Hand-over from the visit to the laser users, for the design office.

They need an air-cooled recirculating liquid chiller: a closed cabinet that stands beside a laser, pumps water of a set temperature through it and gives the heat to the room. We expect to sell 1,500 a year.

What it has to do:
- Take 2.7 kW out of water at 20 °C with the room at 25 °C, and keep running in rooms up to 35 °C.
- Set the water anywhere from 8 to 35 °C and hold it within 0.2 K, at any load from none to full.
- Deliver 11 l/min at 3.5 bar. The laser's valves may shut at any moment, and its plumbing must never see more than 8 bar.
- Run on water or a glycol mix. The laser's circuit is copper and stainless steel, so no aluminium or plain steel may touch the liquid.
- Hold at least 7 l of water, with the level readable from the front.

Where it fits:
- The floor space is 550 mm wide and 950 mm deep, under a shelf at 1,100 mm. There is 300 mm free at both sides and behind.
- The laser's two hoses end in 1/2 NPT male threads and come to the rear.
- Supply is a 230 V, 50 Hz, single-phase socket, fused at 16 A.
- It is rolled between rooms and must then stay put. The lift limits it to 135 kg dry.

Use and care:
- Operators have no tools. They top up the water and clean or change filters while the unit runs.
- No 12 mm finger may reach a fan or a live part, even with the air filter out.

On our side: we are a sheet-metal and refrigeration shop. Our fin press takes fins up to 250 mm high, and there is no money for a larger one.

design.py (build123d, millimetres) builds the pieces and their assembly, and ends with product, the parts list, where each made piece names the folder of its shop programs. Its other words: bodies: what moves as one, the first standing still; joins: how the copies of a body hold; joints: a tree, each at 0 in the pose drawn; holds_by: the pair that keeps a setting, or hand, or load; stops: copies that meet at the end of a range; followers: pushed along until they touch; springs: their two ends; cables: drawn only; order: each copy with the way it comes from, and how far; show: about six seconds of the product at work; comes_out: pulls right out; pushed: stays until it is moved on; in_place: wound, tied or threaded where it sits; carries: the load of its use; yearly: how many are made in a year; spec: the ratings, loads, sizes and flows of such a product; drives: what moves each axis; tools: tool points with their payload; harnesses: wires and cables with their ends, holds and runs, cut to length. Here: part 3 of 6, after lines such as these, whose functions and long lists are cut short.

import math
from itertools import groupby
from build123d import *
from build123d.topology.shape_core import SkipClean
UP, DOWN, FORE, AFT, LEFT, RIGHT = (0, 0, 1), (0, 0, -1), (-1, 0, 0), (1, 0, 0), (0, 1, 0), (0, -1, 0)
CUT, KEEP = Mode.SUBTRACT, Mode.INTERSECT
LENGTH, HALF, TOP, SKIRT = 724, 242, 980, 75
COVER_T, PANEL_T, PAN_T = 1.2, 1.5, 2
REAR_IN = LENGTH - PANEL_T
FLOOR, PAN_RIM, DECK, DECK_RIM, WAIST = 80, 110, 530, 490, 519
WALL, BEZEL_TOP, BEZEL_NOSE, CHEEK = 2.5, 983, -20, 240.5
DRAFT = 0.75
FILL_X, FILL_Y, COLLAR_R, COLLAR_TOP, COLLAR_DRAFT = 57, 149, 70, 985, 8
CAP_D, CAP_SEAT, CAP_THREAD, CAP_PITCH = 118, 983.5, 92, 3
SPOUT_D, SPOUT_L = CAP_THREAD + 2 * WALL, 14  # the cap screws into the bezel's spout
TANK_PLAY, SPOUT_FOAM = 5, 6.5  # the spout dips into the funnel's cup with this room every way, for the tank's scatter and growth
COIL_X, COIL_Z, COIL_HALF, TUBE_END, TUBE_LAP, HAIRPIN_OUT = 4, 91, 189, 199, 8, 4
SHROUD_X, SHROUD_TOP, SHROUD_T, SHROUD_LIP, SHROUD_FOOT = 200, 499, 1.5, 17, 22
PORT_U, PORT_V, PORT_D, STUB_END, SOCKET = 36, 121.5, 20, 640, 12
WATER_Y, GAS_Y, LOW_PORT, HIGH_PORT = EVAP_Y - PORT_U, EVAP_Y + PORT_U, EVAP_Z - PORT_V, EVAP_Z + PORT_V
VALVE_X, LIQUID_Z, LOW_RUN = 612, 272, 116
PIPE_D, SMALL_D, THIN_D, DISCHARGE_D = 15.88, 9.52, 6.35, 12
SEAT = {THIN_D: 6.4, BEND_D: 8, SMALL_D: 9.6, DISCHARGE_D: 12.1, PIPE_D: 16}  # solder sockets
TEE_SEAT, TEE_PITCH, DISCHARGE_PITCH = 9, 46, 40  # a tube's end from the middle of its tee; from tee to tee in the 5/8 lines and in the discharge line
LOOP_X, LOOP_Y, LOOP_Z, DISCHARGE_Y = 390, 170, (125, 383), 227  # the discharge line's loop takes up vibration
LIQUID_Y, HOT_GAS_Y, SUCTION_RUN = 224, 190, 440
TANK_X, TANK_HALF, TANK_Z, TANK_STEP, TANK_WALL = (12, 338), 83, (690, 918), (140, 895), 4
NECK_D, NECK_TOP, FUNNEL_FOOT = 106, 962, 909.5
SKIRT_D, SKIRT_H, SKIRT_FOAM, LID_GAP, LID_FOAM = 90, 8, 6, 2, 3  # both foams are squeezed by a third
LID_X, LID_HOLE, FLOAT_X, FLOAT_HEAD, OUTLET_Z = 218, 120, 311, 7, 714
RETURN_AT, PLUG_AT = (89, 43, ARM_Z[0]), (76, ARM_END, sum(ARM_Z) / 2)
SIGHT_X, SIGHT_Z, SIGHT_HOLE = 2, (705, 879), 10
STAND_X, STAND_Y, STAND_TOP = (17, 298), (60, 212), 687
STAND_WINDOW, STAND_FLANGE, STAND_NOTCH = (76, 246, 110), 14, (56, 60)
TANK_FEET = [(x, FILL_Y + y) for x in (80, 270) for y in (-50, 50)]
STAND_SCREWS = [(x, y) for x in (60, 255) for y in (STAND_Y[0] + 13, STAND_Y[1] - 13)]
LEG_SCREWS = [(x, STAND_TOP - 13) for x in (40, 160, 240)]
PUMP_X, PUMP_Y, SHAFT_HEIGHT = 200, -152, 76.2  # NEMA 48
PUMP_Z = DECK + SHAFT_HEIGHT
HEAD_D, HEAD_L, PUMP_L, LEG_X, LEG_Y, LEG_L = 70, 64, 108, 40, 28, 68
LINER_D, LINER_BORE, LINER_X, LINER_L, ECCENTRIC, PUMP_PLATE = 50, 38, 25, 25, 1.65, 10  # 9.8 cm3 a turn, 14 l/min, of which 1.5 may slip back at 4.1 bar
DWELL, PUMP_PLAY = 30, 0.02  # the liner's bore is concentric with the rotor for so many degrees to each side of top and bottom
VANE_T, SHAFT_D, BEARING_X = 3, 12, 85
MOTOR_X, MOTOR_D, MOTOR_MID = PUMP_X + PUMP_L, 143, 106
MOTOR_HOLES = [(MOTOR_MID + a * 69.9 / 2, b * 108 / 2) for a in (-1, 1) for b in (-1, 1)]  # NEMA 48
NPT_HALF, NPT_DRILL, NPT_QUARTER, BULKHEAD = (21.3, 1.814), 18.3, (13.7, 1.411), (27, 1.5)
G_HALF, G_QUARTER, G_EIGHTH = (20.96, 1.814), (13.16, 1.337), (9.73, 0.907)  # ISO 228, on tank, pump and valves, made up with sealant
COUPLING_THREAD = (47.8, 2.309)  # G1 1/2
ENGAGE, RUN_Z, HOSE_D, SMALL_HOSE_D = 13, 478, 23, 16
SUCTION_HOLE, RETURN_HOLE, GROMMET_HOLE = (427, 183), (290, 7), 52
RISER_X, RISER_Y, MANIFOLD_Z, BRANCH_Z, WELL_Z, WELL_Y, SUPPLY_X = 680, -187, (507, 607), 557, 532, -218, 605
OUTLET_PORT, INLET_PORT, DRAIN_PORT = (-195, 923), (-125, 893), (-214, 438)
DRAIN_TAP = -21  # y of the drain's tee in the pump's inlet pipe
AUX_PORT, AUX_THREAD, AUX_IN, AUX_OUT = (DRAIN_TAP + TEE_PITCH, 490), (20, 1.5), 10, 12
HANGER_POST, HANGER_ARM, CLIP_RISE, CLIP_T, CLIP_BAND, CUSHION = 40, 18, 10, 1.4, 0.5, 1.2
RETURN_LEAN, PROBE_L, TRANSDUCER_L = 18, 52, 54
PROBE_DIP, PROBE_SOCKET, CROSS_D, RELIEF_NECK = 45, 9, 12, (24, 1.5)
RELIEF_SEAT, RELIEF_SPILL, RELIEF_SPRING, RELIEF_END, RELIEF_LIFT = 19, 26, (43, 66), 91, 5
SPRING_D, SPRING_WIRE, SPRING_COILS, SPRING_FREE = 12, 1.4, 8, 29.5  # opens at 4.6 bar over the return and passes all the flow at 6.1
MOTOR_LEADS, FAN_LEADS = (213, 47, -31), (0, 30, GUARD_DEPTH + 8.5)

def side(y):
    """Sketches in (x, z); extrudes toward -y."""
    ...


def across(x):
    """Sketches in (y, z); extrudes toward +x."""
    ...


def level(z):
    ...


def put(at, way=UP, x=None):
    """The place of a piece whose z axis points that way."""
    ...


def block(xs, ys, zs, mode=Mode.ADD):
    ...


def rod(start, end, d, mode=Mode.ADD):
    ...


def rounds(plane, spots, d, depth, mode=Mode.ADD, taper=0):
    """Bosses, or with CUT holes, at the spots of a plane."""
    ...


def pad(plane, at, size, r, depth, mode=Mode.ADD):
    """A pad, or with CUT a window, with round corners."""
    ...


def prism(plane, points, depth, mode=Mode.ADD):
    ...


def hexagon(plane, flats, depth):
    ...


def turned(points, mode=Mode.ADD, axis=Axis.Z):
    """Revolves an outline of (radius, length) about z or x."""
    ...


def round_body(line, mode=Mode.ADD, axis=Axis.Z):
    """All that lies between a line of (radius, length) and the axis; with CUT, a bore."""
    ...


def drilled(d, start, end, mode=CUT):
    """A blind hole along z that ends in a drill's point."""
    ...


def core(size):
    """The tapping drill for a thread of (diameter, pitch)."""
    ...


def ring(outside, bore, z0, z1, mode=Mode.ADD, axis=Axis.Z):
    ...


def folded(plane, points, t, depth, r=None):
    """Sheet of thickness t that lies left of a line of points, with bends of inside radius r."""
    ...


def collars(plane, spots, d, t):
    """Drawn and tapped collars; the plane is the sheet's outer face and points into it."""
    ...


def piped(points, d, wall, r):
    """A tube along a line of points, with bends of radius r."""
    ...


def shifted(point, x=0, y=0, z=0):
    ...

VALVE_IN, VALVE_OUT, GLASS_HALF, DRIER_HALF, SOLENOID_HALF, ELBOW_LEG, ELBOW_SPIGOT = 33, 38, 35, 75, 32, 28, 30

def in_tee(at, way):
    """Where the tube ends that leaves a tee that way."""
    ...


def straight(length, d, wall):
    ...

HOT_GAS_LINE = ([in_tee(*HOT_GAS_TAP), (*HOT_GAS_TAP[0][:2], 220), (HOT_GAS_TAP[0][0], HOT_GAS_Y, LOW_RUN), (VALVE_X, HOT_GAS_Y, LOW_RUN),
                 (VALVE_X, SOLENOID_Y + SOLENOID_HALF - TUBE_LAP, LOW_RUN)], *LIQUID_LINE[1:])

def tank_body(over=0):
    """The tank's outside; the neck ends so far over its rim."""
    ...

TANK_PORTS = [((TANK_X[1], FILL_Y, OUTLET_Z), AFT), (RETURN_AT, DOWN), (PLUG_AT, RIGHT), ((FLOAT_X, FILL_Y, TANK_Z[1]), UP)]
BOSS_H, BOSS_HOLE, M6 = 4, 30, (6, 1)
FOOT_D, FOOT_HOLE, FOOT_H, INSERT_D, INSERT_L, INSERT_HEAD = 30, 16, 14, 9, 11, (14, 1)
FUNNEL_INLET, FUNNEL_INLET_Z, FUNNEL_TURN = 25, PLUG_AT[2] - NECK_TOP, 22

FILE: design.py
def make_tank():
    with BuildPart() as tank:
        add(tank_body())
        offset(amount=-TANK_WALL, openings=tank.faces().sort_by(Axis.Z)[-1])
        rounds(level(TANK_Z[1]), [(LID_X, FILL_Y)], LID_HOLE, -TANK_WALL, CUT)
        for at, way in TANK_PORTS:
            rod(at, Vector(at) - Vector(way) * (TANK_WALL + 1), BOSS_HOLE, CUT)
        rounds(across(TANK_X[0]), [(FILL_Y, z) for z in SIGHT_Z], SIGHT_HOLE, TANK_WALL, CUT)
        rounds(level(TANK_Z[0]), TANK_FEET, FOOT_HOLE, TANK_WALL, CUT)
    return tank.part


def make_tank_boss():
    rim = BOSS_HOLE / 2 + 1.5
    with BuildPart() as boss:
        round_body([(rim, 0), (rim, BOSS_H - 1.5), (rim - 0.5, BOSS_H)])
        rounds(Plane.XY, [(0, 0)], BOSS_HOLE, BOSS_H - ENGAGE, taper=DRAFT)
        Hole(G_HALF[0] / 2)  # G1/2
    return boss.part


def make_tank_foot():
    """A blind boss, so that neither insert nor bolt is wetted."""
    with BuildPart() as foot:
        rod((0, 0, 0), (0, 0, TANK_Z[0] - STAND_TOP), FOOT_D)
        rounds(level(TANK_Z[0] - STAND_TOP), [(0, 0)], FOOT_HOLE, FOOT_H - TANK_Z[0] + STAND_TOP, taper=DRAFT)
        rounds(Plane.XY, [(0, 0)], INSERT_D, INSERT_L + 0.5, CUT, DRAFT)
        rounds(Plane.XY, [(0, 0)], *INSERT_HEAD, CUT)
    return foot.part


def make_tank_insert():
    """Its head lies on the stand, so that the bolt clamps no plastic."""
    with BuildPart() as insert:
        rounds(Plane.XY, [(0, 0)], INSERT_D + 0.08, INSERT_L, taper=DRAFT)
        rounds(Plane.XY, [(0, 0)], *INSERT_HEAD)
        Hole(M6[0] / 2)
    return insert.part


def make_tank_lid():
    r, under = LID_HOLE / 2 - 0.05, -TANK_WALL - LID_GAP
    with BuildPart() as lid:
        round_body([(70, 0), (70, WALL - 1), (69, WALL)])
        # A bead on the skirt snaps under the tank's wall
        turned([(r - 2, 0), (r - 1.8, under - 5), (r - 0.8, under - 5), (r + 0.6, under - 1), (r + 0.6, under - 0.02), (r - 0.05, under), (r, 0)])
    return lid.part


def make_lid_gasket():
    with BuildPart() as gasket:
        ring(LID_HOLE + 14, LID_HOLE - 1, -LID_FOAM, 0)
    return gasket.part


FUNNEL_RIM, FUNNEL_LEDGE, FUNNEL_R, CUP_R = CAP_SEAT - WALL - TANK_PLAY - NECK_TOP, FUNNEL_FOOT + WALL - NECK_TOP, CAP_THREAD / 2, SPOUT_D / 2 + TANK_PLAY
FUNNEL_BORE = [(CUP_R + 1.5, FUNNEL_RIM), (CUP_R + 0.15, FUNNEL_RIM - 2), (CUP_R, WALL), (FUNNEL_R, WALL - 0.5), (FUNNEL_R - 1, FUNNEL_LEDGE)]
BAG_Y, BAG_D, BAG_RING, BAG_L, WEIR_Y, WEIR_H, OVERFLOW_R = -9.5, 60, 68, 190, 27.5, 36, 43


def make_funnel():
    with BuildPart() as funnel:
        round_body([(CUP_R + WALL - 0.2, FUNNEL_RIM), (CUP_R + WALL, 0), (FUNNEL_R + 2.8, 0), (FUNNEL_R + 1.9, FUNNEL_LEDGE - WALL)])
        round_body(FUNNEL_BORE, CUT)
        # When the bag clogs, the water goes over a weir and down into the tank, well under the rim
        with BuildPart():
            with BuildSketch(level(FUNNEL_LEDGE)), Locations((0, WEIR_Y)):
                Rectangle(NECK_D, WALL)
            extrude(amount=WEIR_H, taper=DRAFT)
            Cylinder(FUNNEL_R + 1, -2 * FUNNEL_LEDGE, mode=KEEP)
        with BuildSketch(level(FUNNEL_LEDGE)):
            Circle(OVERFLOW_R)
            with Locations((0, WEIR_Y + WALL / 2)):
                Rectangle(NECK_D, NECK_D, align=(Align.CENTER, Align.MIN), mode=KEEP)
            with Locations((0, BAG_Y)):
                Circle(BAG_D / 2 + 0.5)
        extrude(amount=-WALL, mode=CUT)
        foot, r = FUNNEL_FOOT - NECK_TOP, SKIRT_D / 2
        turned([(r, foot), (r - 0.1, foot - SKIRT_H), (r - 1.4, foot - SKIRT_H), (r - 1.6, foot)])  # carries the seal
        rounds(side(-NECK_D / 2), [(0, FUNNEL_INLET_Z)], FUNNEL_INLET, -NECK_D / 4, CUT, taper=2)  # the return flows in here
    return funnel.part


def make_funnel_seal():
    """It shuts the gap to the neck, so that all the water enters the funnel."""
    with BuildPart() as seal:
        ring(SKIRT_D + 2 * SKIRT_FOAM, SKIRT_D - 1, 1 - SKIRT_H, 0)
    return seal.part


def make_filter_bag():
    r, felt = BAG_D / 2, 1.5
    with BuildPart() as bag:
        round_body([(r - 10, -BAG_L), (r - 1, 20 - BAG_L), (r, 0), (BAG_RING / 2, 0), (BAG_RING / 2, 5)])
        round_body([(r - 11, felt - BAG_L), (r - 1 - felt, 20 - BAG_L), (r - felt, 5)], CUT)
    return bag.part


def make_sight_elbow():
    reach = TANK_X[0] - SIGHT_X
    with BuildPart() as elbow:
        turned([(0, -10), (6, -10), (9, reach), (SIGHT_HOLE / 2, reach), (SIGHT_HOLE / 2, reach + TANK_WALL), (0, reach + TANK_WALL)], axis=Axis.X)
        rod((0, 0, 0), (0, 0, 20), 6.4)
        rod((-3, 0, 0), (reach + TANK_WALL, 0, 0), 5, CUT)
        rod((0, 0, 0), (0, 0, 20), 4, CUT)
    return elbow.part


def make_sight_tube():
    with BuildPart() as tube:
        ring(9.5, 6.4, 9, SIGHT_Z[1] - SIGHT_Z[0] - 9)
    return tube.part


def make_float_switch():
    with BuildPart() as switch:
        turned([(0, -178), (4, -178), (4, -172), (9, -172), (9, -148), (4, -148), (4, -ENGAGE), (G_HALF[0] / 2, -ENGAGE), (G_HALF[0] / 2, 0), (0, 0)])
        hexagon(Plane.XY, 24, FLOAT_HEAD)
    return switch.part


def make_tank_plug():
    with BuildPart() as plug:
        rod((0, 0, -ENGAGE), (0, 0, 0), G_HALF[0])
        hexagon(Plane.XY, 22, 8)
    return plug.part


def make_tank_stand():
    (x0, x1), (y0, y1), (start, stop, height), middle = STAND_X, STAND_Y, STAND_WINDOW, (DECK + STAND_TOP) / 2
    with BuildPart() as stand:
        folded(across(x0), [(y1, STAND_TOP - 22), (y1, STAND_TOP), (y0, STAND_TOP), (y0, DECK), (y0 + 22, DECK)], PANEL_T, x1 - x0)
        pad(side(y0), (x0, middle), STAND_NOTCH, 4, -PANEL_T, CUT)
        # Window with a flange on each upright edge
        block((start - 2 * PANEL_T, stop + 2 * PANEL_T), (y0, y0 + PANEL_T), (middle - height / 2, middle + height / 2), CUT)
        for x, s in ((start, 1), (stop, -1)):
            folded(level(middle - height / 2 + 2), [(x - s * 6, y0), (x, y0), (x, y0 + STAND_FLANGE)][::s], PANEL_T, height - 4)
        rounds(level(STAND_TOP), TANK_FEET, 7.5, -PANEL_T, CUT)
        rounds(side(y1), LEG_SCREWS, 4.5, PANEL_T, CUT)
        collars(level(DECK), STAND_SCREWS[::2], 4, PANEL_T)
    return stand.part


def make_stand_leg():
    (x0, x1), y = STAND_X, STAND_Y[1] - PANEL_T
    with BuildPart() as leg:
        folded(across(x0), [(y - 20, DECK), (y, DECK), (y, STAND_TOP - 4)], PANEL_T, x1 - x0)
        collars(side(y), LEG_SCREWS, 4, PANEL_T)
        collars(level(DECK), STAND_SCREWS[1::2], 4, PANEL_T)
    return leg.part


# ---------------------------------------------------------------- vane pump (x along the shaft from the head's face) and its motor

COVER_THREAD, M4, SEAL_D, SEAL_FLOOR, BAND_EARS, BAND_SCREW = (54, 1.5), (4, 0.7), 26, 78, 4, 29.5
CARTRIDGE, CARTRIDGE_END = LINER_X - PUMP_PLATE, LINER_X + LINER_L + PUMP_PLATE
DRUM_GAP = 0.05  # on the lower land, 17 long, the drum itself parts outlet from inlet, however the vanes wear; 0.5 l/min pass at 4.1 bar
CARTRIDGE_D, DRUM_D, JOURNAL_D, LINER_MID = LINER_D - 2 * PUMP_PLAY, LINER_BORE - 2 * (ECCENTRIC + DRUM_GAP), 13, LINER_X + LINER_L / 2
SEAL_X, SEAL_L = CARTRIDGE_END + 2, 11
BEARING_D, BEARING_W = 28, 8  # 6001
HUB_D, HUB_NECK, PILOT_D, PILOT_END = 48, 43, 38, PUMP_L + 3  # NEMA 48Y carbonator hub
CAST_DRAFT, LEG_W, LEG_T, PASSAGE_D, PASSAGE_TOP, PORT_DEPTH, THROAT_D = 2, 30, 32, 14, 6, ENGAGE + 3, 16

PUMP_PORTS = [(LEG_X, s * LEG_Y) for s in (-1, 1)]
WEEP_X, WEEP_D, WEEP_WAYS = BEARING_X - 2.5, 3, (UP, RIGHT, DOWN)
# Grooves: diameter, from, to
COVER_RELIEF, O_RING_GROOVE = (COVER_THREAD[0] + 0.4, 7, 9.5), (46.8, 11, 13.7)
BORE_GROOVE = (29.4, BEARING_X + BEARING_W, BEARING_X + BEARING_W + 1.3)  # DIN 472
SHAFT_GROOVES = [(11.5, x, x + 1.1) for x in (SEAL_X - 1.1, BEARING_X - 1.1, BEARING_X + BEARING_W)]  # DIN 471
PUMP_HUB = [(PILOT_D / 2 - 0.5, PILOT_END), (PILOT_D / 2 - 0.02, PILOT_END - 0.5), (PILOT_D / 2 - 0.02, PUMP_L), (HUB_D / 2, PUMP_L)]
PUMP_NECK = [(HUB_D / 2, PUMP_L - 2.5), (HUB_NECK / 2, PUMP_L - 4), (HUB_NECK / 2, HEAD_L)]
WET_BORE = [(COVER_THREAD[0] / 2, 0), (COVER_THREAD[0] / 2, COVER_RELIEF[2]), (LINER_D / 2 + 0.6, COVER_RELIEF[2]), (LINER_D / 2, O_RING_GROOVE[1]), (LINER_D / 2, CARTRIDGE_END),
            (SEAL_D / 2 + 0.5, CARTRIDGE_END), (SEAL_D / 2, CARTRIDGE_END + 1.5), (SEAL_D / 2, SEAL_FLOOR)]
DRY_BORE = [(BEARING_D / 2 + 0.5, PILOT_END), (BEARING_D / 2, PILOT_END - 1.5), (BEARING_D / 2, BEARING_X), (12, BEARING_X), (12, SEAL_FLOOR + 2.5)]
COVER_OUTSIDE = [(CARTRIDGE_D / 2 - 0.3, CARTRIDGE), (CARTRIDGE_D / 2, CARTRIDGE - 0.3), (CARTRIDGE_D / 2, 8), (COVER_THREAD[0] / 2 - 1, 8),
                 (COVER_THREAD[0] / 2, COVER_RELIEF[1]), (COVER_THREAD[0] / 2, 1)]
SPANNER_HOLES, SPANNER_PIN, SPANNER_DEPTH = [(-16, 0), (16, 0)], 5, 6
# The ports leave an upper land of 93 degrees, which always holds a vane, and a lower one of 56 inside the dwell, so that no vane shuts water in
LINER_PORT, LINER_FLATS, PORT_LEAN, LOCK_HOLE, LOCK_DEPTH = 12, 22.7, 13, 4.1, 3
ROTOR_X, TANG_X, TANG_T, VANE_SLOT = (CARTRIDGE + 0.3, PUMP_L + 12), PUMP_L, 4.7, VANE_T + 2 * PUMP_PLAY
DRUM_X, TANG_SLOT = (LINER_X + PUMP_PLAY, LINER_X + LINER_L - PUMP_PLAY), 4.8  # the two plates carry and locate the drum; the ball bearing floats
DRUM_UNDERCUTS = [(JOURNAL_D - 0.6, x, x + 1) for x in (DRUM_X[0] - 1, DRUM_X[1])]
JOURNAL_R, SHAFT_R = JOURNAL_D / 2 - 0.025, SHAFT_D / 2 + 0.005
ROTOR_REAR = [(SHAFT_D / 2 - 0.6, ROTOR_X[1]), (SHAFT_D / 2 - 0.05, ROTOR_X[1] - 1.5), (SHAFT_D / 2 - 0.05, SHAFT_GROOVES[2][2]), (SHAFT_R, SHAFT_GROOVES[2][1]),
              (SHAFT_R, SHAFT_GROOVES[0][1]), (JOURNAL_R, CARTRIDGE_END + 0.3), (JOURNAL_R, DRUM_X[1]), (DRUM_D / 2, DRUM_X[1])]
ROTOR_FRONT = [(JOURNAL_R - 0.3, ROTOR_X[0]), (JOURNAL_R, ROTOR_X[0] + 0.3), (JOURNAL_R, DRUM_X[0]), (DRUM_D / 2, DRUM_X[0])]
VANE_H, VANE_W, VANE_GROOVES, VANE_GROOVE, SLOT_FLOOR = 10, LINER_L - 2 * PUMP_PLAY, (-7, 7), (4, 1), 6.9
PIN_D, PIN_HOLE, PIN_L, PIN_XS = 2.44, 2.5, LINER_BORE - 2 * VANE_H - 0.08, (LINER_MID - 2, LINER_MID + 2)
VANE_WAYS = [Vector(way) for way in (UP, LEFT, DOWN, RIGHT)]


def pump_casting(stock=0):
    """Head and legs, drafted from the parting through the ports; stock lies on the faces that are machined."""
    r, lean = HEAD_D / 2, math.tan(math.radians(CAST_DRAFT))
    with BuildPart() as leg:
        with BuildSketch(across(LEG_X)) as outline:
            with Locations((LEG_Y, 14)):
                Trapezoid(LEG_W + 4, LEG_L + 20, 89, align=(Align.CENTER, Align.MAX))
            fillet(outline.vertices().group_by(Axis.Y)[-1], 8)
        extrude(amount=LEG_T / 2, both=True, taper=CAST_DRAFT)
        fillet([e for face in leg.faces().filter_by(Axis.X) for e in face.edges().sort_by(Axis.Z)[1:]], 4)
        foot = [(LEG_X + s * LEG_T, -LEG_L - stock * (1 - abs(s) / 2)) for s in (-1, 0, 1)]
        prism(side(HEAD_D), [*foot, (LEG_X + LEG_T, -2 * LEG_L), (LEG_X - LEG_T, -2 * LEG_L)], HEAD_D, CUT)
        with BuildPart(mode=Mode.PRIVATE) as boss:  # blank, for the pump with a built-in bypass
            turned([(0, 0), (13, 0), (13, 18), (0, 19.5)])
        add(put((LEG_X, LEG_Y, -42), LEFT) * boss.part)
    with BuildPart() as casting:
        round_body([(r - (LEG_X + stock) * lean, -stock), (r, LEG_X), (r - (HEAD_L + stock - LEG_X) * lean, HEAD_L + stock)], axis=Axis.X)
        add(leg.part)
        fillet(casting.edges(Select.NEW), 2)
        mirror(leg.part, Plane.XZ)
        fillet(casting.edges(Select.NEW), 2)
    return casting.part


def make_pump_body():
    with BuildPart() as body:
        add(pump_casting())
        round_body(PUMP_HUB + PUMP_NECK, axis=Axis.X)
        round_body(WET_BORE, CUT, Axis.X)
        round_body(DRY_BORE, CUT, Axis.X)
        rod((0, 0, 0), (PUMP_L, 0, 0), THROAT_D, CUT)
        for d, start, end in (COVER_RELIEF, BORE_GROOVE):
            rod((start, 0, 0), (end, 0, 0), d, CUT)
        with BuildPart(mode=Mode.PRIVATE) as port:  # G1/2
            Cylinder(G_HALF[0] / 2, PORT_DEPTH, align=(Align.CENTER, Align.CENTER, Align.MIN))
            drilled(core(G_HALF), 0, PORT_DEPTH + 4, Mode.ADD)
            drilled(PASSAGE_D, 0, LEG_L + PASSAGE_TOP, Mode.ADD)
        with Locations(*[(x, y, -LEG_L) for x, y in PUMP_PORTS]):
            add(port.part, mode=CUT)
        for way in WEEP_WAYS:
            rod((WEEP_X, 0, 0), Vector(WEEP_X, 0, 0) + Vector(way) * HUB_D / 2, WEEP_D, CUT)
        rod((LEG_X, 0, 0), (LEG_X, 0, -HEAD_D), M4[0], CUT)  # the liner's screw is set in thread sealant
    return body.part


def make_pump_cover():
    with BuildPart() as plug_cover:
        round_body([*COVER_OUTSIDE, (COVER_THREAD[0] / 2 - 1, 0)], axis=Axis.X)
        ring(LINER_D, *O_RING_GROOVE, CUT, Axis.X)
        rounds(across(0), SPANNER_HOLES, SPANNER_PIN, SPANNER_DEPTH, CUT)
    return plug_cover.part


def cam_point(angle):
    """The (y, z) of the liner's bore, so many degrees from the top. The bore is equally long on each line through the rotor's axis."""
    fall = min(max((abs(angle) - DWELL) / (180 - 2 * DWELL), 0), 1)
    return Vector(0, LINER_BORE / 2 + ECCENTRIC * math.cos(math.pi * fall)).rotate(Axis.Z, -angle)


def make_pump_liner():
    with BuildPart() as liner:
        rounds(across(0), [(0, 0)], CARTRIDGE_D, LINER_L)
        with BuildSketch(across(0)):
            with BuildLine():
                upper = ThreePointArc(*map(cam_point, (-DWELL, 0, DWELL)))
                lower = ThreePointArc(*map(cam_point, (180 - DWELL, 180, DWELL - 180)))
                ramp = Spline(*map(cam_point, range(DWELL, 181 - DWELL, 10)), tangents=(upper % 1, lower % 0))
                mirror(ramp, Plane.YZ)
            make_face()
        extrude(amount=LINER_L, mode=CUT)
        with BuildSketch(across(LINER_L / 2)), PolarLocations(LINER_FLATS / 2, 2, -PORT_LEAN, 180 + 2 * PORT_LEAN, endpoint=True):  # inlet and outlet
            Rectangle(LINER_D, LINER_D, align=(Align.MIN, Align.CENTER))
        extrude(amount=LINER_PORT / 2, both=True, mode=CUT)
        rounds(level(-LINER_D / 2), [(LEG_X - LINER_X, 0)], LOCK_HOLE, LOCK_DEPTH, CUT)
    return liner.part


def make_pump_bearing_plate():
    with BuildPart() as plate:
        ring(CARTRIDGE_D, JOURNAL_D, 0, PUMP_PLATE, axis=Axis.X)
    return plate.part


def make_pump_rotor():
    with BuildPart() as rotor:
        round_body(ROTOR_REAR + ROTOR_FRONT[::-1], axis=Axis.X)
        for groove in SHAFT_GROOVES + DRUM_UNDERCUTS:
            ring(JOURNAL_D, *groove, CUT, Axis.X)
        with BuildSketch(across(LINER_X)), PolarLocations(SLOT_FLOOR, len(VANE_WAYS)):
            Rectangle(LINER_D, VANE_SLOT, align=(Align.MIN, Align.CENTER))
        extrude(amount=LINER_L, mode=CUT)
        for x, way in zip(PIN_XS, VANE_WAYS):
            with Locations(put((x, 0, 0), way)):
                Hole(PIN_HOLE / 2)
        for s in (-1, 1):  # driving tang
            block((TANG_X, ROTOR_X[1]), (s * TANG_T / 2, s * SHAFT_D), (-SHAFT_D, SHAFT_D), CUT)
    return rotor.part


def make_pump_vane():
    """Grooves in its leading face let the outlet's pressure under it, which holds it on the liner's upper land as it wears."""
    width, depth = VANE_GROOVE
    with BuildPart() as vane:
        with BuildSketch(across(0)):
            SlotOverall(2 * VANE_H, VANE_T, rotation=90)
            Rectangle(VANE_H, VANE_H, align=(Align.CENTER, Align.MAX), mode=CUT)
        extrude(amount=VANE_W / 2, both=True)
        for x in VANE_GROOVES:
            block((x - width / 2, x + width / 2), (-VANE_T, depth - VANE_T / 2), (0, VANE_H), CUT)
    return vane.part


def make_vane_pin():
    """A vane that the liner pushes in pushes the opposite one out, so that the pump primes from rest."""
    with BuildPart() as pin:
        Cylinder(PIN_D / 2, PIN_L)
    return pin.part


def make_seal_head():
    """Bellows, spring and carbon ring; they turn with the shaft."""
    with BuildPart() as head:
        round_body([(11, 0), (11, 2), (9.5, 2), (9.5, 7), (11, 7), (11, SEAL_L - 1.5), (9, SEAL_L - 1.5), (9, SEAL_L)])
        round_body([(SHAFT_D / 2 - 0.04, 0), (SHAFT_D / 2 - 0.04, 7), (7, 7), (7, SEAL_L)], CUT)
    return head.part


def make_seal_seat():
    """A ceramic ring in a rubber cup."""
    with BuildPart() as seat:
        ring(SEAL_D + 0.1, 13, SEAL_L, SEAL_FLOOR - SEAL_X)
    return seat.part


def circlip(groove, free, t):
    """A ring from the groove's diameter to its free edge, with two eyes for the pliers."""
    with BuildPart() as clip:
        with BuildSketch():
            Circle(max(groove, free) / 2)
            Circle(min(groove, free) / 2, mode=CUT)
            with Locations(*[(math.sqrt(free ** 2 / 4 - 9), y) for y in (-3, 3)]):
                Circle(1.8)
                Circle(0.85, mode=CUT)
            Rectangle(groove + free, 2, align=(Align.MIN, Align.CENTER), mode=CUT)
        extrude(amount=t)
    return clip.part


def make_band_clamp():
    with BuildPart() as clamp:
        turned([(22, -3.7), (24, -2.5), (24, 2.5), (22, 3.7), (22, 4.5), (24.7, 2.9), (24.7, -2.9), (22, -4.5)], axis=Axis.X)
        block((-4, 4), (-BAND_EARS, BAND_EARS), (24.1, 34))
        block((-5, 5), (0.7 - BAND_EARS, BAND_EARS - 0.7), (0, 35), CUT)
        rod((0, -10, BAND_SCREW), (0, 10, BAND_SCREW), 4.3, CUT)
    return clamp.part


def make_pump_motor():
    r, end = MOTOR_D / 2, 222
    with BuildPart() as motor:
        turned([(PILOT_D / 2, 0), (HUB_D / 2, 0), (HUB_D / 2, 2.5), (HUB_NECK / 2, 4), (HUB_NECK / 2, 8), (32, 8), (32, 19), (40, 20), (r - 6, 26), (r, 30), (r, 39), (r - 1, 39), (r - 1, 40), (r, 40),
                (r, end - 31), (r - 1, end - 31), (r - 1, end - 30), (r, end - 30), (r, end - 20), (r - 6, end - 16), (40, end - 12), (32, end - 11), (32, end),
                (0, end), (0, 215), (8, 215), (8, 150), (40, 150), (40, 100), (8, 100), (8, 16), (12, 16), (12, 4), (PILOT_D / 2, 4)], axis=Axis.X)
        # Cradle base and its two clamp rings
        pad(level(-SHAFT_HEIGHT), (MOTOR_MID + 10, 0), (164, 140), 6, 3)
        block((10, end - 2), (-40, 40), (-SHAFT_HEIGHT, 3 - SHAFT_HEIGHT))
        for x in (10, end - 5):
            prism(across(x), [(-40, 2 - SHAFT_HEIGHT), (40, 2 - SHAFT_HEIGHT), (30, -14), (-30, -14)], 3)
        for x in (10, end - 9):
            turned([(31, x), (34, x), (34, x + 7), (31, x + 7)], axis=Axis.X)
            block((x + 1, x + 6), (-10, 10), (31, 41))
        for x in (27, end - 29):
            with BuildSketch(across(x)):
                with PolarLocations(r - 4, 4, 45):
                    Circle(6)
            extrude(amount=11)
        for x in (20, end - 21):  # ribs of the end shields
            with BuildSketch(across(x)), PolarLocations(r - 20, 8, 22.5):
                Rectangle(36, 4)
            extrude(amount=9)
        rounds(level(-SHAFT_HEIGHT), MOTOR_HOLES, 8.7, 3, CUT)
        rod(shifted(MOTOR_LEADS, x=-10), MOTOR_LEADS, 14)  # bushing of the leads
    return motor.part


def make_motor_shaft():
    with BuildPart() as shaft:
        rod((2, 0, 0), (214.5, 0, 0), 15.94)
        rod((100.05, 0, 0), (149.95, 0, 0), 79.4)
        block((2, 13), (-TANG_SLOT / 2, TANG_SLOT / 2), (-8, 8), CUT)
    return shaft.part


# ---------------------------------------------------------------- fittings (z out of the port that they sit in)

BARB_FOOT, BARB_END = 15, 37
SMALL_BARB_FOOT, SMALL_BARB_END, DRAIN_ELBOW = 12, 32, 12
CONNECTOR_SEAT, ELBOW_SEAT, ELBOW_REACH, ADAPTER_SEAT = 9, 20, 22, 3
PORT_IN, PORT_OUT, CHECK_L, OUTLET_X = 14, 17, 66, 598
DRAIN_IN, DRAIN_END = 12, 72
NYLON_WALL, SUPPORT_D, SUPPORT_T, SUPPORT_L = 1.6, 12.7, 0.5, 18


def barbed(d, foot, tip):
    """The outline of a tail for a hose of bore d, with three teeth that stretch it by 1."""
    pitch = math.copysign(6, tip - foot)
    teeth = [p for k in (3, 2, 1) for p in ((d / 2 + 0.5, tip - k * pitch), (d / 2 - 0.4, tip - (k - 1) * pitch))]
    return [(d / 2, foot), (d / 2, tip - 3 * pitch), *teeth]


def make_hose_barb():
    with BuildPart() as barb:
        round_body([(G_HALF[0] / 2, -ENGAGE), (G_HALF[0] / 2, 0), *barbed(PIPE_D, 0, BARB_END)])
        hexagon(Plane.XY, 22, 10)
        Hole(6)
    return barb.part


def make_riser_barb():
    with BuildPart() as barb:
        round_body([(10, -SOCKET), (10, ADAPTER_SEAT), *barbed(PIPE_D, ADAPTER_SEAT, ADAPTER_SEAT + BARB_END - BARB_FOOT)])
        Hole(6)
        rod((0, 0, -SOCKET), (0, 0, 0), SEAT[PIPE_D], CUT)
    return barb.part


def make_small_barb():
    with BuildPart() as barb:
        round_body([(SMALL_D / 2, 0), (SMALL_D / 2, TUBE_LAP + 1), (7, TUBE_LAP + 1), (7, SMALL_BARB_FOOT), *barbed(SMALL_D, SMALL_BARB_FOOT, SMALL_BARB_END)])
        Hole(3.5)
    return barb.part


def make_drain_elbow():
    """Its thread lies along x, and the barb swivels about it."""
    with BuildPart() as elbow:
        block((-7, DRAIN_ELBOW), (-7, 7), (-7, 7))
        rod((0, 0, 0), (DRAIN_ELBOW + 6, 0, 0), G_EIGHTH[0])
        round_body(barbed(SMALL_D, 0, SMALL_BARB_END))
        rod((0, 0, -4), (0, 0, SMALL_BARB_END), 7, CUT)
        rod((0, 0, 0), (DRAIN_ELBOW + 6, 0, 0), 6, CUT)
    return elbow.part


def hose_clamp(d):
    with BuildPart() as clamp:
        ring(d + 2.8, d, 1, 7)
        for y in (-4, 3):
            block((d / 2, d / 2 + 4), (y, y + 1), (1, 7))
    return clamp.part


def make_hose_clamp():
    return hose_clamp(HOSE_D)


def make_small_clamp():
    return hose_clamp(SMALL_HOSE_D)


def compression_nut(z):
    """The nut end of a 5/8 compression fitting whose tube bottoms at z."""
    rod((0, 0, z - 2), (0, 0, z + 18), 22)
    hexagon(level(z + 3), 25.4, 13)
    rod((0, 0, z), (0, 0, z + 18), PIPE_D, CUT)


def make_pump_connector():
    with BuildPart() as connector:
        rod((0, 0, -ENGAGE), (0, 0, 0), G_HALF[0])
        hexagon(Plane.XY, 24, 8)
        compression_nut(CONNECTOR_SEAT)
        rod((0, 0, -ENGAGE), (0, 0, CONNECTOR_SEAT), 12.7, CUT)
    return connector.part


def make_tube_adapter():
    with BuildPart() as adapter:
        rod((0, 0, -SOCKET), (0, 0, 0), 20)
        hexagon(level(-4), 24, 7)
        compression_nut(ADAPTER_SEAT)
        rod((0, 0, -SOCKET), (0, 0, 0), SEAT[PIPE_D], CUT)
        rod((0, 0, 0), (0, 0, ADAPTER_SEAT), 12.7, CUT)
    return adapter.part


def make_tube_support():
    """A flanged sleeve in the plastic tube's end, for the ferrule to bite against."""
    with BuildPart() as support:
        round_body([(7.5, -SUPPORT_T), (7.5, 0), (SUPPORT_D / 2, 0), (SUPPORT_D / 2, SUPPORT_L)])
        Hole(SUPPORT_D / 2 - SUPPORT_T)
    return support.part


def make_port_elbow():
    with BuildPart() as elbow:
        piped([(ELBOW_REACH, 0, 0), (0, 0, 0), (0, 0, ELBOW_SEAT)], 24, 5.65, 13)
        rod((ELBOW_REACH, 0, 0), (ELBOW_REACH + ENGAGE, 0, 0), NPT_HALF[0])
        compression_nut(ELBOW_SEAT)
        rod((ELBOW_REACH, 0, 0), (ELBOW_REACH + ENGAGE, 0, 0), 12.7, CUT)
        rod((0, 0, ELBOW_SEAT - 2), (0, 0, ELBOW_SEAT), 12.7, CUT)
    return elbow.part


def extension(length, flats, neck):
    with BuildPart() as fitting:
        rod((0, 0, -ENGAGE), (0, 0, neck), NPT_HALF[0])
        hexagon(level(neck), flats, length - neck)
        turned([(flats / 2 - 1, length), (flats, length), (flats, length - flats / 3)], CUT)
        rod((0, 0, -ENGAGE), (0, 0, length), 13, CUT)
        rod((0, 0, length - ENGAGE - 1), (0, 0, length), NPT_HALF[0], CUT)
    return fitting.part


SPACER_L = LENGTH - PORT_IN - CHECK_L - ELBOW_REACH - OUTLET_X


def make_check_valve():
    return extension(CHECK_L, 35, 5)


def make_port_extension():
    return extension(SPACER_L, 27, 4)


def make_female_adapter():
    with BuildPart() as adapter:
        turned([(0, -SOCKET), (9.2, -SOCKET), (9.2, 0), (13, 5), (13, 22), (0, 22)])
        hexagon(level(12), 27, 8)
        turned([(0, -SOCKET), (SEAT[PIPE_D] / 2, -SOCKET), (SEAT[PIPE_D] / 2, 0), (7, 0), (7, 7), (G_HALF[0] / 2, 7), (G_HALF[0] / 2, 22), (0, 22)], CUT)
    return adapter.part


def threaded_end(size, tip, shoulder):
    """The outline of an outside thread, from its chamfered tip on."""
    d, pitch = size
    lead_in = round(0.7 * pitch, 1)
    return [(d / 2 - lead_in, tip), (d / 2, tip + math.copysign(lead_in, shoulder - tip)), (d / 2, shoulder)]


def hex_chamfer(flats, z, way):
    """The cone that breaks a hexagon's corners at z; the hexagon lies that way from it."""
    return [(flats / 2 - 0.5, z), (flats / 2 + 3, z + 2 * way)]


def spanner_flats(flats, start, end):
    for s in (-1, 1):
        block((-flats, flats), (s * flats / 2, s * flats), (start, end), CUT)


PORT_FLATS, PORT_THREAD, BULKHEAD_RELIEF = 32, 15, (24.8, -2.5, 0)


def make_process_port():
    with BuildPart() as port:
        hexagon(Plane.XY, PORT_FLATS, PORT_OUT)
        round_body([*hex_chamfer(PORT_FLATS, PORT_OUT, -1), (PORT_FLATS, 0)], KEEP)
        round_body(threaded_end(BULKHEAD, -PORT_IN, 0))
        Hole(NPT_DRILL / 2)
        for end, way in ((PORT_OUT, -1), (-PORT_IN, 1)):  # 1/2 NPT
            rod((0, 0, end), (0, 0, end + way * PORT_THREAD), NPT_HALF[0], CUT)
    return port.part


COUPLING_D, COUPLING_COLLAR, COUPLING_NECK = 52, (44, 49), 34
COUPLING_RELIEF, COUPLING_FLATS = (44.5, COUPLING_COLLAR[1], COUPLING_COLLAR[1] + 4), (30, 4, 16)
COUPLING_STEM = [*threaded_end(BULKHEAD, -DRAIN_IN, 0), (COUPLING_NECK / 2, 0), (COUPLING_NECK / 2, 28), (22, 34), (22, COUPLING_COLLAR[0]),
                 (COUPLING_D / 2 - 0.5, COUPLING_COLLAR[0]), (COUPLING_D / 2, COUPLING_COLLAR[0] + 0.5)]
COUPLING_NOSE = [*threaded_end(COUPLING_THREAD, DRAIN_END, COUPLING_COLLAR[1]), (COUPLING_D / 2 - 0.5, COUPLING_COLLAR[1]), (COUPLING_D / 2, COUPLING_COLLAR[1] - 0.5)]
COUPLING_MOUTH, COUPLING_BORE = [(17.5, DRAIN_END), (17, DRAIN_END - 0.5), (17, 42), (13, 38)], (25, 22)
DRAIN_CAP_OUTSIDE = [(26, 5), (28, 3), (28, -18)]
DRAIN_CAP_MOUTH, DRAIN_CAP_RELIEF, DRAIN_CAP_GROOVE = -19, (48.2, -2, 2), (54, -4, -2)
BARB_THREAD = 7


def make_drain_coupling():
    with BuildPart() as body:
        round_body(COUPLING_STEM + COUPLING_NOSE[::-1])
        for relief in (BULKHEAD_RELIEF, COUPLING_RELIEF):
            ring(COUPLING_D, *relief, CUT)
        spanner_flats(*COUPLING_FLATS)
        round_body(COUPLING_MOUTH, CUT)
        drilled(COUPLING_BORE[0], DRAIN_END, COUPLING_BORE[1])
        Hole(core(G_EIGHTH) / 2)
        rod((0, 0, -DRAIN_IN), (0, 0, BARB_THREAD - DRAIN_IN), G_EIGHTH[0], CUT)  # G1/8
    return body.part


def make_drain_cap():
    d, start, floor = DRAIN_CAP_RELIEF
    with BuildPart() as cap:
        round_body([*DRAIN_CAP_OUTSIDE, (DRAIN_CAP_OUTSIDE[-1][0] - 1, DRAIN_CAP_MOUTH)])
        ring(2 * d, *DRAIN_CAP_GROOVE, CUT)
        rod((0, 0, DRAIN_CAP_MOUTH), (0, 0, floor), COUPLING_THREAD[0], CUT)
        rod((0, 0, start), (0, 0, floor), d, CUT)
    return cap.part


def make_auxiliary_port():
    tip = -AUX_IN - SMALL_BARB_END
    with BuildPart() as port:
        hexagon(Plane.XY, 24, AUX_OUT)
        round_body([(AUX_THREAD[0] / 2, 0), (AUX_THREAD[0] / 2, -AUX_IN), *barbed(SMALL_D, -AUX_IN, tip)])
        Hole(3.5)
        rod((0, 0, 0), (0, 0, AUX_OUT), NPT_QUARTER[0], CUT)  # 1/4 NPT
    return port.part


def make_auxiliary_plug():
    return bolt(NPT_QUARTER[0], 9, 15, 5)


def make_drain_gasket():
    with BuildPart() as gasket:  # the cap squeezes it by a fifth
        ring(45, 34, -0.5, DRAIN_CAP_RELIEF[2])
    return gasket.part


MANIFOLD_D, MANIFOLD_H, MANIFOLD_BORE, BRANCH_SEAT, SENSOR_THREAD = 26, MANIFOLD_Z[1] - MANIFOLD_Z[0], core(G_QUARTER), 6.8, 13
MANIFOLD_FOOT, MANIFOLD_HEAD = [(10.5, 0), (MANIFOLD_D / 2, 6)], [(9.5, MANIFOLD_H), (10, MANIFOLD_H - 0.5), (10, 71), (MANIFOLD_D / 2, 66)]
MANIFOLD_SOCKET = [(SEAT[PIPE_D] / 2 + 0.5, 0), (SEAT[PIPE_D] / 2, 0.5), (SEAT[PIPE_D] / 2, SOCKET)]
TRANSDUCER_NOSE = [(6, 26), (6, 36), (6.5, 36), (5.8, 40)]


def make_manifold():
    r, branch, well = MANIFOLD_D / 2, BRANCH_Z - MANIFOLD_Z[0], WELL_Z - MANIFOLD_Z[0]
    with BuildPart() as manifold:
        round_body(MANIFOLD_FOOT + MANIFOLD_HEAD[::-1])
        Hole(MANIFOLD_BORE / 2)
        round_body(MANIFOLD_SOCKET, CUT)
        rod((0, 0, MANIFOLD_H), (0, 0, MANIFOLD_H - SENSOR_THREAD), G_QUARTER[0], CUT)  # G1/4
        rod((-r, 0, branch), (r, 0, branch), MANIFOLD_BORE - 0.1, CUT)
        for s in (-1, 1):  # for the branch pipe and the relief valve
            rod((s * BRANCH_SEAT, 0, branch), (s * r, 0, branch), SEAT[PIPE_D], CUT)
        rod((0, 0, well), (0, -r, well), CROSS_D - 2, CUT)
        rod((0, -BRANCH_SEAT, well), (0, -r, well), SEAT[CROSS_D], CUT)
    return manifold.part


def make_manifold_plug():
    with BuildPart() as plug:
        rod((0, 0, -3), (0, 0, SOCKET), PIPE_D)
        rod((0, 0, -1.5), (0, 0, SOCKET), PIPE_D - 2, CUT)
    return plug.part


def make_pressure_transducer():
    with BuildPart() as sensor:
        round_body([(G_QUARTER[0] / 2, -10), (G_QUARTER[0] / 2, 0), (9, 0), (9, 10), (12, 12), (12, 26), *TRANSDUCER_NOSE])
        hexagon(Plane.XY, 19, 9)
    return sensor.part


def make_transducer_plug():
    with BuildPart() as plug:
        round_body([(8, 26), (8, 36), (9.5, 36), (9.5, TRANSDUCER_L - 2), (8, TRANSDUCER_L)])
        round_body(TRANSDUCER_NOSE, CUT)
    return plug.part


def make_probe_adapter():
    foot = WELL_Z + TEE_SEAT - WELL_TOP[2]
    with BuildPart() as adapter:
        round_body([(PIPE_D / 2, foot), (PIPE_D / 2, foot + SOCKET + 1), (9, foot + SOCKET + 1), (9, -2), (7.5, 0)])
        Hole(G_EIGHTH[0] / 2)  # G1/8
    return adapter.part


def make_temperature_probe():
    """Its tip stands in the water that rises through the supply pipe."""
    with BuildPart() as probe:
        hexagon(Plane.XY, 14, 14)
        rod((0, 0, -8), (0, 0, 0), G_EIGHTH[0])
        rod((0, 0, -PROBE_DIP), (0, 0, PROBE_L), 3.2)
    return probe.part


def make_deck_grommet():
    r = GROMMET_HOLE / 2
    with BuildPart() as grommet:
        turned([(r - 1.5, -PAN_T - 3), (r - 0.5, -PAN_T - 3), (r + 0.6, -PAN_T), (r, -PAN_T), (r, 0), (r + 3, 0), (r + 3, 1.5), (r - 1.5, 1.5)])
    return grommet.part


# ---------------------------------------------------------------- relief valve (z from the manifold's axis toward the rear)

RELIEF_THREAD, RELIEF_FLATS, RELIEF_D, RELIEF_BORE, RELIEF_THROAT, RELIEF_TAPPED = (18, 1), 27, 22, 14, 8, 79.5
STEM_BORE, STEM_STOP = 16, RELIEF_SPRING[1] - 0.5  # screwed home on this shoulder, the adjuster gives 6.9 bar at the shut outlet
RELIEF_HEX, RELIEF_NECK_END, SPILL_SEAT = (14, REAR_IN - RISER_X), 58, 7.5  # a locknut clamps the rear panel against the hexagon
RELIEF_NOSE = [(PIPE_D / 2 - 0.3, BRANCH_SEAT), (PIPE_D / 2, BRANCH_SEAT + 0.3), (PIPE_D / 2, RELIEF_HEX[0]), *hex_chamfer(RELIEF_FLATS, RELIEF_HEX[0], 1)]
RELIEF_TAIL = [(RELIEF_D / 2, RELIEF_END), (RELIEF_D / 2, RELIEF_NECK_END), *threaded_end(RELIEF_NECK, RELIEF_NECK_END, RELIEF_HEX[1])[1:], *hex_chamfer(RELIEF_FLATS, RELIEF_HEX[1], -1)]
RELIEF_INSIDE = [(RELIEF_THREAD[0] / 2, RELIEF_END), (RELIEF_THREAD[0] / 2, RELIEF_TAPPED), (core(RELIEF_THREAD) / 2, RELIEF_TAPPED), (core(RELIEF_THREAD) / 2, RELIEF_TAPPED - 2),
                 (STEM_BORE / 2, RELIEF_TAPPED - 3.5), (STEM_BORE / 2, STEM_STOP), (RELIEF_BORE / 2, STEM_STOP),
                 (RELIEF_BORE / 2, RELIEF_SEAT + 1), (RELIEF_BORE / 2 - 0.15, RELIEF_SEAT + 1), (RELIEF_BORE / 2 - 0.15, RELIEF_SEAT)]
RELIEF_GROOVE = (21.8, RELIEF_HEX[1], RELIEF_HEX[1] + 2.5)
POPPET_BACK, POPPET_FLAT, SPRING_PIN = RELIEF_SPRING[0] - RELIEF_SEAT, 6, 8
POPPET_NOSE = [(2.5, -1.5), (5, 1), (5, POPPET_BACK - 10), (RELIEF_BORE / 2 - 0.06, POPPET_BACK - 10), (RELIEF_BORE / 2 - 0.06, POPPET_BACK)]
POPPET_TAIL = [(SPRING_PIN / 2 - 0.5, POPPET_BACK + 10), (SPRING_PIN / 2, POPPET_BACK + 9), (SPRING_PIN / 2, POPPET_BACK)]
SCREW_L, SCREW_SLOT, STEM_L, STEM_GROOVE, ADJUSTER_NUT = 35, (2, 3), 15, (13.6, 1.5, 3.6), 5  # the O-ring stays in its bore over six turns back, down to 0.4 bar
SCREW_PIN = [(SPRING_PIN / 2 - 0.5, -8), (SPRING_PIN / 2, -7), (SPRING_PIN / 2, 0)]  # the poppet's stop
SCREW_STEM = [(STEM_BORE / 2 - 0.3, 0), (STEM_BORE / 2 - 0.08, 0.4), (STEM_BORE / 2 - 0.08, STEM_L), (RELIEF_THREAD[0] / 2, STEM_L + 1)]
LOCK_CAP_D, LOCK_CAP_L, LOCK_CAP_R, LOCK_CAP_THREAD, LOCK_CAP_DEPTH = 24, 26, 6, 12, 16


def make_relief_body():
    with BuildPart() as body:
        hexagon(level(BRANCH_SEAT), RELIEF_FLATS, RELIEF_END - BRANCH_SEAT)
        round_body(RELIEF_NOSE + RELIEF_TAIL[::-1], KEEP)
        ring(RELIEF_FLATS, *RELIEF_GROOVE, CUT)
        round_body(RELIEF_INSIDE, CUT)
        Hole(RELIEF_THROAT / 2)
        rod((0, 0, RELIEF_SPILL), (0, -RELIEF_D, RELIEF_SPILL), RELIEF_THROAT, CUT)
        rod((0, -SPILL_SEAT, RELIEF_SPILL), (0, -RELIEF_D, RELIEF_SPILL), SEAT[SMALL_D], CUT)
    return body.part


def make_relief_poppet():
    with BuildPart() as poppet:
        round_body(POPPET_NOSE + POPPET_TAIL[::-1])
        block((POPPET_FLAT, RELIEF_BORE), (-RELIEF_BORE, RELIEF_BORE), (0, POPPET_BACK), CUT)  # a flat vents the spring's room
    return poppet.part


def make_relief_spring():
    with BuildPart() as spring:
        ring(SPRING_D, SPRING_D - 2 * SPRING_WIRE, 0, RELIEF_SPRING[1] - RELIEF_SPRING[0])
    return spring.part


def make_relief_screw():
    width, depth = SCREW_SLOT
    with BuildPart() as screw:
        round_body(SCREW_PIN + SCREW_STEM + threaded_end(RELIEF_THREAD, SCREW_L, 0)[1::-1])
        ring(STEM_BORE, *STEM_GROOVE, CUT)
        block((-width / 2, width / 2), (-RELIEF_D, RELIEF_D), (SCREW_L - depth, SCREW_L), CUT)
    return screw.part


def make_relief_cap():
    with BuildPart() as cap:  # it covers the screw's slot, hand-tight on the locknut
        rod((0, 0, 0), (0, 0, LOCK_CAP_L), LOCK_CAP_D)
        fillet(cap.edges().sort_by(Axis.Z)[-1], LOCK_CAP_R)
        rod((0, 0, 0), (0, 0, LOCK_CAP_DEPTH), core(RELIEF_THREAD), CUT)
        rod((0, 0, 0), (0, 0, LOCK_CAP_THREAD), RELIEF_THREAD[0], CUT)
    return cap.part


# ---------------------------------------------------------------- water pipes and hoses

PUMP_OUT, PUMP_IN = [(PUMP_X + LEG_X, PUMP_Y + s * LEG_Y, PUMP_Z - LEG_L) for s in (-1, 1)]
RETURN_WAY = Vector(0, math.sin(math.radians(RETURN_LEAN)), math.cos(math.radians(RETURN_LEAN)))
RETURN_TOP = Vector(VALVE_X, WATER_Y, HIGH_PORT) + RETURN_WAY * 88
BRANCH_TOP, WELL_TOP, CHILLED_END = (SUPPLY_X, RISER_Y, BRANCH_Z + ELBOW_SPIGOT), (RISER_X, WELL_Y, 560), (532, WATER_Y, LOW_PORT)
CHILLED_BARB, SUCTION_TOP = shifted(CHILLED_END, x=-22), (*SUCTION_HOLE, DECK + 2)
OUTLET_ELBOW, INLET_ELBOW = (OUTLET_X, *OUTLET_PORT), (LENGTH - PORT_IN - ELBOW_REACH, *INLET_PORT)
SUPPLY_TAP, SPILL_TAP = ((RISER_X, WELL_Y, WELL_Z), LEFT), (tuple(RETURN_TOP + RETURN_WAY * (TEE_SEAT - TEE_PITCH)), AFT)
INLET_TAPS = [((SUCTION_HOLE[0], y, RUN_Z), AFT) for y in (DRAIN_TAP, AUX_PORT[0])]
SPILL_TOP, DRAIN_CORNER = (RISER_X + RELIEF_SPILL, RISER_Y, BRANCH_Z - SPILL_SEAT), (LENGTH - DRAIN_IN - DRAIN_ELBOW, *DRAIN_PORT)

SUPPLY_PIPE = ([shifted(PUMP_OUT, z=-CONNECTOR_SEAT), (*PUMP_OUT[:2], RUN_Z), (RISER_X, WELL_Y, RUN_Z), in_tee(SUPPLY_TAP[0], DOWN)], PIPE_D, 1, 24)
INLET_PIPE = ([shifted(PUMP_IN, z=-CONNECTOR_SEAT), (*PUMP_IN[:2], RUN_Z), (SUCTION_HOLE[0], PUMP_IN[1], RUN_Z), in_tee(INLET_TAPS[0][0], RIGHT)], PIPE_D, 1, 24)
INLET_RISER = ([in_tee(INLET_TAPS[1][0], LEFT), (*SUCTION_HOLE, RUN_Z), SUCTION_TOP], PIPE_D, 1, 24)
BRANCH_PIPE = straight(RISER_X - BRANCH_SEAT - SUPPLY_X - ELBOW_LEG + SOCKET, PIPE_D, 1)
RETURN_PIPE = ([(STUB_END + SOCKET, WATER_Y, HIGH_PORT), (VALVE_X, WATER_Y, HIGH_PORT), in_tee(SPILL_TAP[0], -RETURN_WAY)], PIPE_D, 1, 24)

# The relief valve spills into the return, so that evaporator and tank keep their flow when the process line is shut
SPILL_PIPE = ([in_tee(*SPILL_TAP), shifted(SPILL_TAP[0], x=45), shifted(SPILL_TOP, z=-55), SPILL_TOP], SMALL_D, 0.8, 24)
CROSS_NIPPLE, CHILLED_PIPE = straight(RISER_Y - BRANCH_SEAT - WELL_Y - TEE_SEAT, CROSS_D, 1), straight(STUB_END + SOCKET - CHILLED_END[0], PIPE_D, 1)

# The suction hose is moulded with its elbow; the others bend no tighter than three diameters inside
SUCTION_HOSE = ([shifted(TANK_PORTS[0][0], x=BOSS_H + BARB_FOOT), (SUCTION_HOLE[0], FILL_Y, OUTLET_Z), shifted(SUCTION_TOP, z=53), shifted(SUCTION_TOP, z=ADAPTER_SEAT)],
                HOSE_D, (HOSE_D - PIPE_D) / 2, 42)
RETURN_HOSE = ([shifted(RETURN_AT, z=-BOSS_H - BARB_FOOT), (*RETURN_AT[:2], 805), shifted((*RETURN_HOLE, DECK), 8, 9, -3), (322, -165, 391), (322, WATER_Y, LOW_PORT),
                shifted(CHILLED_BARB, x=-BARB_FOOT)], HOSE_D, (HOSE_D - PIPE_D) / 2, (150, 100, 120, 145))
TUBE_FOOT, TUBE_HEAD = ADAPTER_SEAT + SUPPORT_T, ELBOW_SEAT + SUPPORT_T
SUPPLY_TUBE = ([shifted(BRANCH_TOP, z=TUBE_FOOT), shifted(BRANCH_TOP, z=50), shifted(OUTLET_ELBOW, z=-70), shifted(OUTLET_ELBOW, z=-TUBE_HEAD)], PIPE_D, NYLON_WALL, 800)
RETURN_TUBE = ([tuple(RETURN_TOP + RETURN_WAY * TUBE_FOOT), tuple(RETURN_TOP + RETURN_WAY * 55), (620, -140, 660), shifted(INLET_ELBOW, z=-85), shifted(INLET_ELBOW, z=-TUBE_HEAD)],
               PIPE_D, NYLON_WALL, (150, 400, 180))
SMALL_HOSE = (SMALL_HOSE_D, (SMALL_HOSE_D - SMALL_D) / 2, 75)
DRAIN_HOSE = ([shifted(DRAIN_CORNER, y=SMALL_BARB_FOOT), shifted(DRAIN_CORNER, y=64), (DRAIN_CORNER[0], DRAIN_TAP, RUN_Z), shifted(in_tee(*INLET_TAPS[0]), x=SMALL_BARB_FOOT)], *SMALL_HOSE)
AUX_HOSE = ([(LENGTH - AUX_IN - SMALL_BARB_FOOT, *AUX_PORT), (560, *AUX_PORT), *[shifted(in_tee(*INLET_TAPS[1]), x=x) for x in (55, SMALL_BARB_FOOT)]], *SMALL_HOSE)


def hanger(pipe, leg, distance):
    """The place of a clip on one leg of a pipe, with x along the pipe."""
    start, finish = (Vector(p) for p in pipe[0][leg:leg + 2])
    way = (finish - start).normalized()
    return put(start + way * distance, UP, way)


HANGERS = [hanger(SUPPLY_PIPE, 1, 300), hanger(INLET_RISER, 0, 46)]
HANGER_SCREWS = [tuple((place * Location((0, HANGER_ARM, 0))).position)[:2] for place in HANGERS]

# Clips on posts lift the long lines' own notes far above the compressor's 48 Hz
LINE_POST = 32
DISCHARGE_CLIP, DISCHARGE_SEAT = put((178, DISCHARGE_Y, LOOP_Z[1]), LEFT), COIL_HALF + SHROUD_T + LINE_POST - DISCHARGE_Y
LIQUID_CLIP, HOT_GAS_CLIPS, LOW_SEAT = put((320, LIQUID_Y, LOW_RUN), UP, FORE), [hanger(HOT_GAS_LINE, 2, 55), hanger(HOT_GAS_LINE, 3, 40)], FLOOR + LINE_POST - LOW_RUN
LINE_POSTS = [clip * Location((0, HANGER_ARM, seat - LINE_POST))
              for clips, seat in (([DISCHARGE_CLIP], DISCHARGE_SEAT), ([LIQUID_CLIP, *HOT_GAS_CLIPS], LOW_SEAT)) for clip in clips]
LINE_TABS = (2 * CLIP_BAND, CLIP_T, 2 * CLIP_BAND, 2 * CLIP_BAND)


def p_clip(d, seat, band=CLIP_T, tab=CLIP_T):
    with BuildPart() as clip:
        rod((-6, 0, 0), (6, 0, 0), d + 2 * band)
        block((-6, 6), (0, HANGER_ARM + 6), (seat, seat + tab))
        rod((-6, 0, 0), (6, 0, 0), d, CUT)
        rounds(level(seat), [(0, HANGER_ARM)], 4.5, tab, CUT)
    return clip.part
